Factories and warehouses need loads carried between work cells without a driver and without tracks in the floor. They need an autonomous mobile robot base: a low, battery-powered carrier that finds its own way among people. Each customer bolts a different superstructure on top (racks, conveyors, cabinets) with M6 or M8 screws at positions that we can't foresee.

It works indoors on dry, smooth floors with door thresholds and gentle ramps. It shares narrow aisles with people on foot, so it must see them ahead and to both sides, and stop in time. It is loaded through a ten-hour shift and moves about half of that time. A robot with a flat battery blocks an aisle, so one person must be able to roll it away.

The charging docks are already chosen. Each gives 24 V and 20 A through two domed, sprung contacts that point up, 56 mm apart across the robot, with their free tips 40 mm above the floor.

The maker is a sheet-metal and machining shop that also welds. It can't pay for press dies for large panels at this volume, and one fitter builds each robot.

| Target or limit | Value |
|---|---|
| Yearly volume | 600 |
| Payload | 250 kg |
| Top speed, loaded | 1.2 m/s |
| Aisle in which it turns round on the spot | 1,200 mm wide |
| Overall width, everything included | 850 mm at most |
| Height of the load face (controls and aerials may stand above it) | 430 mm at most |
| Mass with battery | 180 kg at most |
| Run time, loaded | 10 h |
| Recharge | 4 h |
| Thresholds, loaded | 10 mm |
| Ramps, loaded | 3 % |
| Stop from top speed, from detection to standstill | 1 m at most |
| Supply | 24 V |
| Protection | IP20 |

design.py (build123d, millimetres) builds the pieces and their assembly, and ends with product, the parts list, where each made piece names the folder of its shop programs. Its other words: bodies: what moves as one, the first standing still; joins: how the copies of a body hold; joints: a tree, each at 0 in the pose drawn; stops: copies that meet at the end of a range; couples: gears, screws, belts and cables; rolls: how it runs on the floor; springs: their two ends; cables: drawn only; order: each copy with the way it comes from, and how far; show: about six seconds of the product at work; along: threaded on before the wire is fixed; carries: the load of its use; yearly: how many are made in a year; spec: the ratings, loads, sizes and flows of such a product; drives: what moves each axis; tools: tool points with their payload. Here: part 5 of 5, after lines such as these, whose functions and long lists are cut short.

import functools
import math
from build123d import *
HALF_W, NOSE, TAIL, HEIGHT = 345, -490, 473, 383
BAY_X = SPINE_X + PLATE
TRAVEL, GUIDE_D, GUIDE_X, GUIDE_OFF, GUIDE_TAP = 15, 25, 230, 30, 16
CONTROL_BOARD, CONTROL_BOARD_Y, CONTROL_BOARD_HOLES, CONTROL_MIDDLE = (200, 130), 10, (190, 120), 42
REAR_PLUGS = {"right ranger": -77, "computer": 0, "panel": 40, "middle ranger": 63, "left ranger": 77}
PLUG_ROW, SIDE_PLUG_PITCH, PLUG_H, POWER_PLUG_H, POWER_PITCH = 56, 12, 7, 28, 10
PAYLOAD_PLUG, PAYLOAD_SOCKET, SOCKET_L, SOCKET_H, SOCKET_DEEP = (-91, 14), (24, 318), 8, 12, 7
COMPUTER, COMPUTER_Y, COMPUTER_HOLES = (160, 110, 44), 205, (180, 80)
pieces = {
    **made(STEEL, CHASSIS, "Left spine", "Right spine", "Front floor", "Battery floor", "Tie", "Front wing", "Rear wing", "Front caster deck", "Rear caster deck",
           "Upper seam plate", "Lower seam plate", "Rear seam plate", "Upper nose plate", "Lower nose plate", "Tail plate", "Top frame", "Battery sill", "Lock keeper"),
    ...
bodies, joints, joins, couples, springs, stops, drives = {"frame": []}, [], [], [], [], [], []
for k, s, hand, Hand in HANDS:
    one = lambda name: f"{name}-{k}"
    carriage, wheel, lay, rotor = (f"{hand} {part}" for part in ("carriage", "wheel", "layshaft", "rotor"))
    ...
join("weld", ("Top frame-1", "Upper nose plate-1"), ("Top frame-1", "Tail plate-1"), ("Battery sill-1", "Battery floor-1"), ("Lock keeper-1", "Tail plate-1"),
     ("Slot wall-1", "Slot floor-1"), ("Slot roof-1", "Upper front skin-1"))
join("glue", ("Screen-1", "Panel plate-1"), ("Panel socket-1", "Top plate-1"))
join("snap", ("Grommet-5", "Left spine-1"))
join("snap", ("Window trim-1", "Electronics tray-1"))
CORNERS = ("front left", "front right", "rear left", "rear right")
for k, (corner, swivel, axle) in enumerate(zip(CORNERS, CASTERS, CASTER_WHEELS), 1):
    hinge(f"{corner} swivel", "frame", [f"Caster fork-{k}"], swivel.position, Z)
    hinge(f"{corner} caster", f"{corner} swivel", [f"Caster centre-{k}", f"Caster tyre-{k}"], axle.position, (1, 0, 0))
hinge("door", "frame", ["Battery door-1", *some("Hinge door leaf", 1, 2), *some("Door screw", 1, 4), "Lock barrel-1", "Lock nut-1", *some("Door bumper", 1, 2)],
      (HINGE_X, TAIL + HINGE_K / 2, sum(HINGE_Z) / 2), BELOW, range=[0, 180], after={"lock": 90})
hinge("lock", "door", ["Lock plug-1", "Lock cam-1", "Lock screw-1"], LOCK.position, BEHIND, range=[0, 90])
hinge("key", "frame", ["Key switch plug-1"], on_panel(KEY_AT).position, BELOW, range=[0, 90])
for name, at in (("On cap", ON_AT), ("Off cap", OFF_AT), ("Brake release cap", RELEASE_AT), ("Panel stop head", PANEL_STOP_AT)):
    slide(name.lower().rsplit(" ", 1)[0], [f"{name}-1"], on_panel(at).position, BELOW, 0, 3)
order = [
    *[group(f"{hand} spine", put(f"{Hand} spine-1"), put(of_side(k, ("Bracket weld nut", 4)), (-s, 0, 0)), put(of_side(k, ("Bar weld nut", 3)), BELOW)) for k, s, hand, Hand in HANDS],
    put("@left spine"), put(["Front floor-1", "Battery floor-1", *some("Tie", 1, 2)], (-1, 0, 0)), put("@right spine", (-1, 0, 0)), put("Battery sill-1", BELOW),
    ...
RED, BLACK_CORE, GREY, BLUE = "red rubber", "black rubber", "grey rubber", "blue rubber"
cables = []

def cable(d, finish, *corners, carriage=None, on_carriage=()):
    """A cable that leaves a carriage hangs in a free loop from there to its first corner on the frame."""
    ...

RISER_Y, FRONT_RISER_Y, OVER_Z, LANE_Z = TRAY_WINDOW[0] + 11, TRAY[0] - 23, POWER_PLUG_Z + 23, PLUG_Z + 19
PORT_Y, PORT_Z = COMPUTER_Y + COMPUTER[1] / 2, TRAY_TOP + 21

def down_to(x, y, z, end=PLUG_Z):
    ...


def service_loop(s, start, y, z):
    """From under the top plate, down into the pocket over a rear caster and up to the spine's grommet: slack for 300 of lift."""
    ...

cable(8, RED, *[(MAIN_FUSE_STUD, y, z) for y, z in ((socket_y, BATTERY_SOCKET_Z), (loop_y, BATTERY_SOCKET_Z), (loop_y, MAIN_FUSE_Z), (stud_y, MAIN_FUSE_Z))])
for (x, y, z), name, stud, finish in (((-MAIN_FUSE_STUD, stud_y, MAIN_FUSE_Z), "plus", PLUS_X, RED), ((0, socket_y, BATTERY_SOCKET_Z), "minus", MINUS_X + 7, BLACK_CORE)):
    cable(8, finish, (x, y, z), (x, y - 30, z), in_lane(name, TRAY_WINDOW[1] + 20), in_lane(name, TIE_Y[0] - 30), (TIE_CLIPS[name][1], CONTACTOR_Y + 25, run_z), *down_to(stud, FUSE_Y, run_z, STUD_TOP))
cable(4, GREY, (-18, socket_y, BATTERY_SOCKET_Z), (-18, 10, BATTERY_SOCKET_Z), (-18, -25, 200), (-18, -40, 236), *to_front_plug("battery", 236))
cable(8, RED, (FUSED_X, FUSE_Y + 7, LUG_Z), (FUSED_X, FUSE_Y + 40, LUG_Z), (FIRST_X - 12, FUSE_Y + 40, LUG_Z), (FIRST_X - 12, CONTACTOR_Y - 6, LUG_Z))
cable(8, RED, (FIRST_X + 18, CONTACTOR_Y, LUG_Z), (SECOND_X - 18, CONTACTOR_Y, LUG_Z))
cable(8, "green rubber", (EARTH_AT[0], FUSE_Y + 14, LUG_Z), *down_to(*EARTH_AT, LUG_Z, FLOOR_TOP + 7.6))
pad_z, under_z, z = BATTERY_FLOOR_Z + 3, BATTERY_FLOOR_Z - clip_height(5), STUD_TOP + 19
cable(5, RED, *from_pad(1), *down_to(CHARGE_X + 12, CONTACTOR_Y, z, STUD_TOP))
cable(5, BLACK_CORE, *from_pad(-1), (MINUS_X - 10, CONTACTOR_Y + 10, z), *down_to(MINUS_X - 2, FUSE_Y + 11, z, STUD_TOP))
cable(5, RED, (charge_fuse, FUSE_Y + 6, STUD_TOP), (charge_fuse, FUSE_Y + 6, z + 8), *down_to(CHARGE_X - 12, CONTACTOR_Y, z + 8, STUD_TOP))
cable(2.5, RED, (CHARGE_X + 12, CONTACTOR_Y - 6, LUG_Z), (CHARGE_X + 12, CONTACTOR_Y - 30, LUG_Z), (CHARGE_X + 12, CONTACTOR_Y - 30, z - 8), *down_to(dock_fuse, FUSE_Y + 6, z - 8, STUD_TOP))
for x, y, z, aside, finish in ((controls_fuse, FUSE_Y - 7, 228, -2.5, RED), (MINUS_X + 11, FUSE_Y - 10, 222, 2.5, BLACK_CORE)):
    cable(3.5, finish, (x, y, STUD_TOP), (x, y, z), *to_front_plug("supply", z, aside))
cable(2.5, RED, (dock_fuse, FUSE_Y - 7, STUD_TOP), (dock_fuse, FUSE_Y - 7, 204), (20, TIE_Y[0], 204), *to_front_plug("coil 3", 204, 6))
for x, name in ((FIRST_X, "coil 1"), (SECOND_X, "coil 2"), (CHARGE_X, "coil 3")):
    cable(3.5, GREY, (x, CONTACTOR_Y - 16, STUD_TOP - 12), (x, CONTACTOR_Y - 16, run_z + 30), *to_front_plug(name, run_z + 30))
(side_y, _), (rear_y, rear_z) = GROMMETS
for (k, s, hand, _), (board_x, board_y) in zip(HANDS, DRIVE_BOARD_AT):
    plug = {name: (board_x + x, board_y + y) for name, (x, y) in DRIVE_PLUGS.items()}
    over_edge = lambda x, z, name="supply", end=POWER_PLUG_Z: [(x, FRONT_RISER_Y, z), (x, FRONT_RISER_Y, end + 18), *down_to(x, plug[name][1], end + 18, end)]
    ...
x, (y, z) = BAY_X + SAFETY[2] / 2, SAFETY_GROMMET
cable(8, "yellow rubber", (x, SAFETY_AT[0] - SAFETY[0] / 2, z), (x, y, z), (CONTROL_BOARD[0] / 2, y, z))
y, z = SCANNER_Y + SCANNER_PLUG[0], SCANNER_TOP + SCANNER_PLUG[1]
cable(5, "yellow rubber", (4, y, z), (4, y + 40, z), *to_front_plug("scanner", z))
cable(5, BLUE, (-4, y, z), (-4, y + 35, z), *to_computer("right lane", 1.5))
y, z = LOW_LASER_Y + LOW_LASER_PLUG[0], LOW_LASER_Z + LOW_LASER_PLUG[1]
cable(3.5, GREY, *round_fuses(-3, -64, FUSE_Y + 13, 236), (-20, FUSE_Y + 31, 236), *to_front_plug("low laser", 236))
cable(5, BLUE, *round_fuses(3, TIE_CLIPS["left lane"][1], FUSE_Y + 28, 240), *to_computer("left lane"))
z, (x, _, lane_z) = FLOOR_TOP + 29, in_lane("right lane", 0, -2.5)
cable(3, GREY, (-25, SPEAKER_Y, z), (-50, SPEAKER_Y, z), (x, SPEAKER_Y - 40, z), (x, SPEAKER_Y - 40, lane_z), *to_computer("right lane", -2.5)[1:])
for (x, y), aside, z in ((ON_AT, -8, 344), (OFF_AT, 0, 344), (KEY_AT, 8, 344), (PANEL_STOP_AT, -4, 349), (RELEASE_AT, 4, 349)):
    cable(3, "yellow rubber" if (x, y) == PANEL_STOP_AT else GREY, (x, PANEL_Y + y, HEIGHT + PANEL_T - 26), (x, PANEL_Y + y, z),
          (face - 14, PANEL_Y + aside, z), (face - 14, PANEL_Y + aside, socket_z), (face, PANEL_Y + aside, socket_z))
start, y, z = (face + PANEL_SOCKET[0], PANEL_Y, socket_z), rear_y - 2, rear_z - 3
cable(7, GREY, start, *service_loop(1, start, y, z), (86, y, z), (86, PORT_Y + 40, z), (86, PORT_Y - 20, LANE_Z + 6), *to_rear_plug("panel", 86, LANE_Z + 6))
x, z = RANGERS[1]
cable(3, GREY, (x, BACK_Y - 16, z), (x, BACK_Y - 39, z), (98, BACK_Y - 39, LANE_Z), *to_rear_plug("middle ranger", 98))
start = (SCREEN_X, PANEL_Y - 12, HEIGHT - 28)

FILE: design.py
cable(5, GREY, (*start[:2], HEIGHT - 9), start, *service_loop(-1, start, y, rear_z - 3), (-50, y, rear_z - 3), (-50, PORT_Y + 30, PORT_Z), (-50, PORT_Y, PORT_Z))
x, (y, z), inside = PAYLOAD_PLUG[0], PAYLOAD_SOCKET, BAY_X - SOCKET_L
cable(5, GREY, (-inside, y, z), *down_to(x, y, z))
cable(4.5, BLUE, (inside, y, z), (16, y, z), (16, COMPUTER_Y - 95, z), (16, COMPUTER_Y - 70, PORT_Z), (16, COMPUTER_Y - COMPUTER[1] / 2, PORT_Z))
x, y = REAR_PLUGS["computer"], COMPUTER_Y - COMPUTER[1] / 2
cable(5, GREY, (x, y, PORT_Z), (x, y - 15, PORT_Z), (x, y - 45, LANE_Z), *down_to(x, CONTROL_BOARD_Y + PLUG_ROW, LANE_Z))


product = {
    "name": "Base, 250 kg",
    "yearly": 600,
    "pieces": pieces, "bodies": bodies, "joins": joins, "joints": joints, "stops": stops, "couples": couples, "springs": springs, "drives": drives,
    "rolls": {"along": [0, -1, 0],
              "wheels": [["left wheel", "Tread-1"], ["right wheel", "Tread-2"], *[[f"{corner} caster", f"Caster tyre-{k}"] for k, corner in enumerate(CORNERS, 1)]]},
    "tools": [{"on": "Top plate-1", "at": [0, 0, HEIGHT], "payload_kg": 250}],
    "carries": [{"on": ["Top plate-1"], "newtons": 2450}],
    "cables": cables,
    "order": order,
    "show": [
        {"move": {"on": 3}, "seconds": 0.2}, {"move": {"on": 0}, "light": True, "seconds": 0.2},
        {"move": {"roll": 900}, "seconds": 1.8},
        {"move": {"left carriage": TRAVEL, "right carriage": TRAVEL}, "seconds": 0.4}, {"move": {"left carriage": 0, "right carriage": 0}, "seconds": 0.4},
        {"move": {f"{corner} swivel": 180 for corner in CORNERS}, "seconds": 0.7},
        {"move": {"roll": 0}, "seconds": 1.8},
        {"move": {"lock": 90}, "seconds": 0.3}, {"move": {"door": 110}, "seconds": 0.7},
    ],
    "spec": {"size": [718, 963, None], "grams": 148000, "volts": 24, "ip": 20, "run_hours": 10},
}
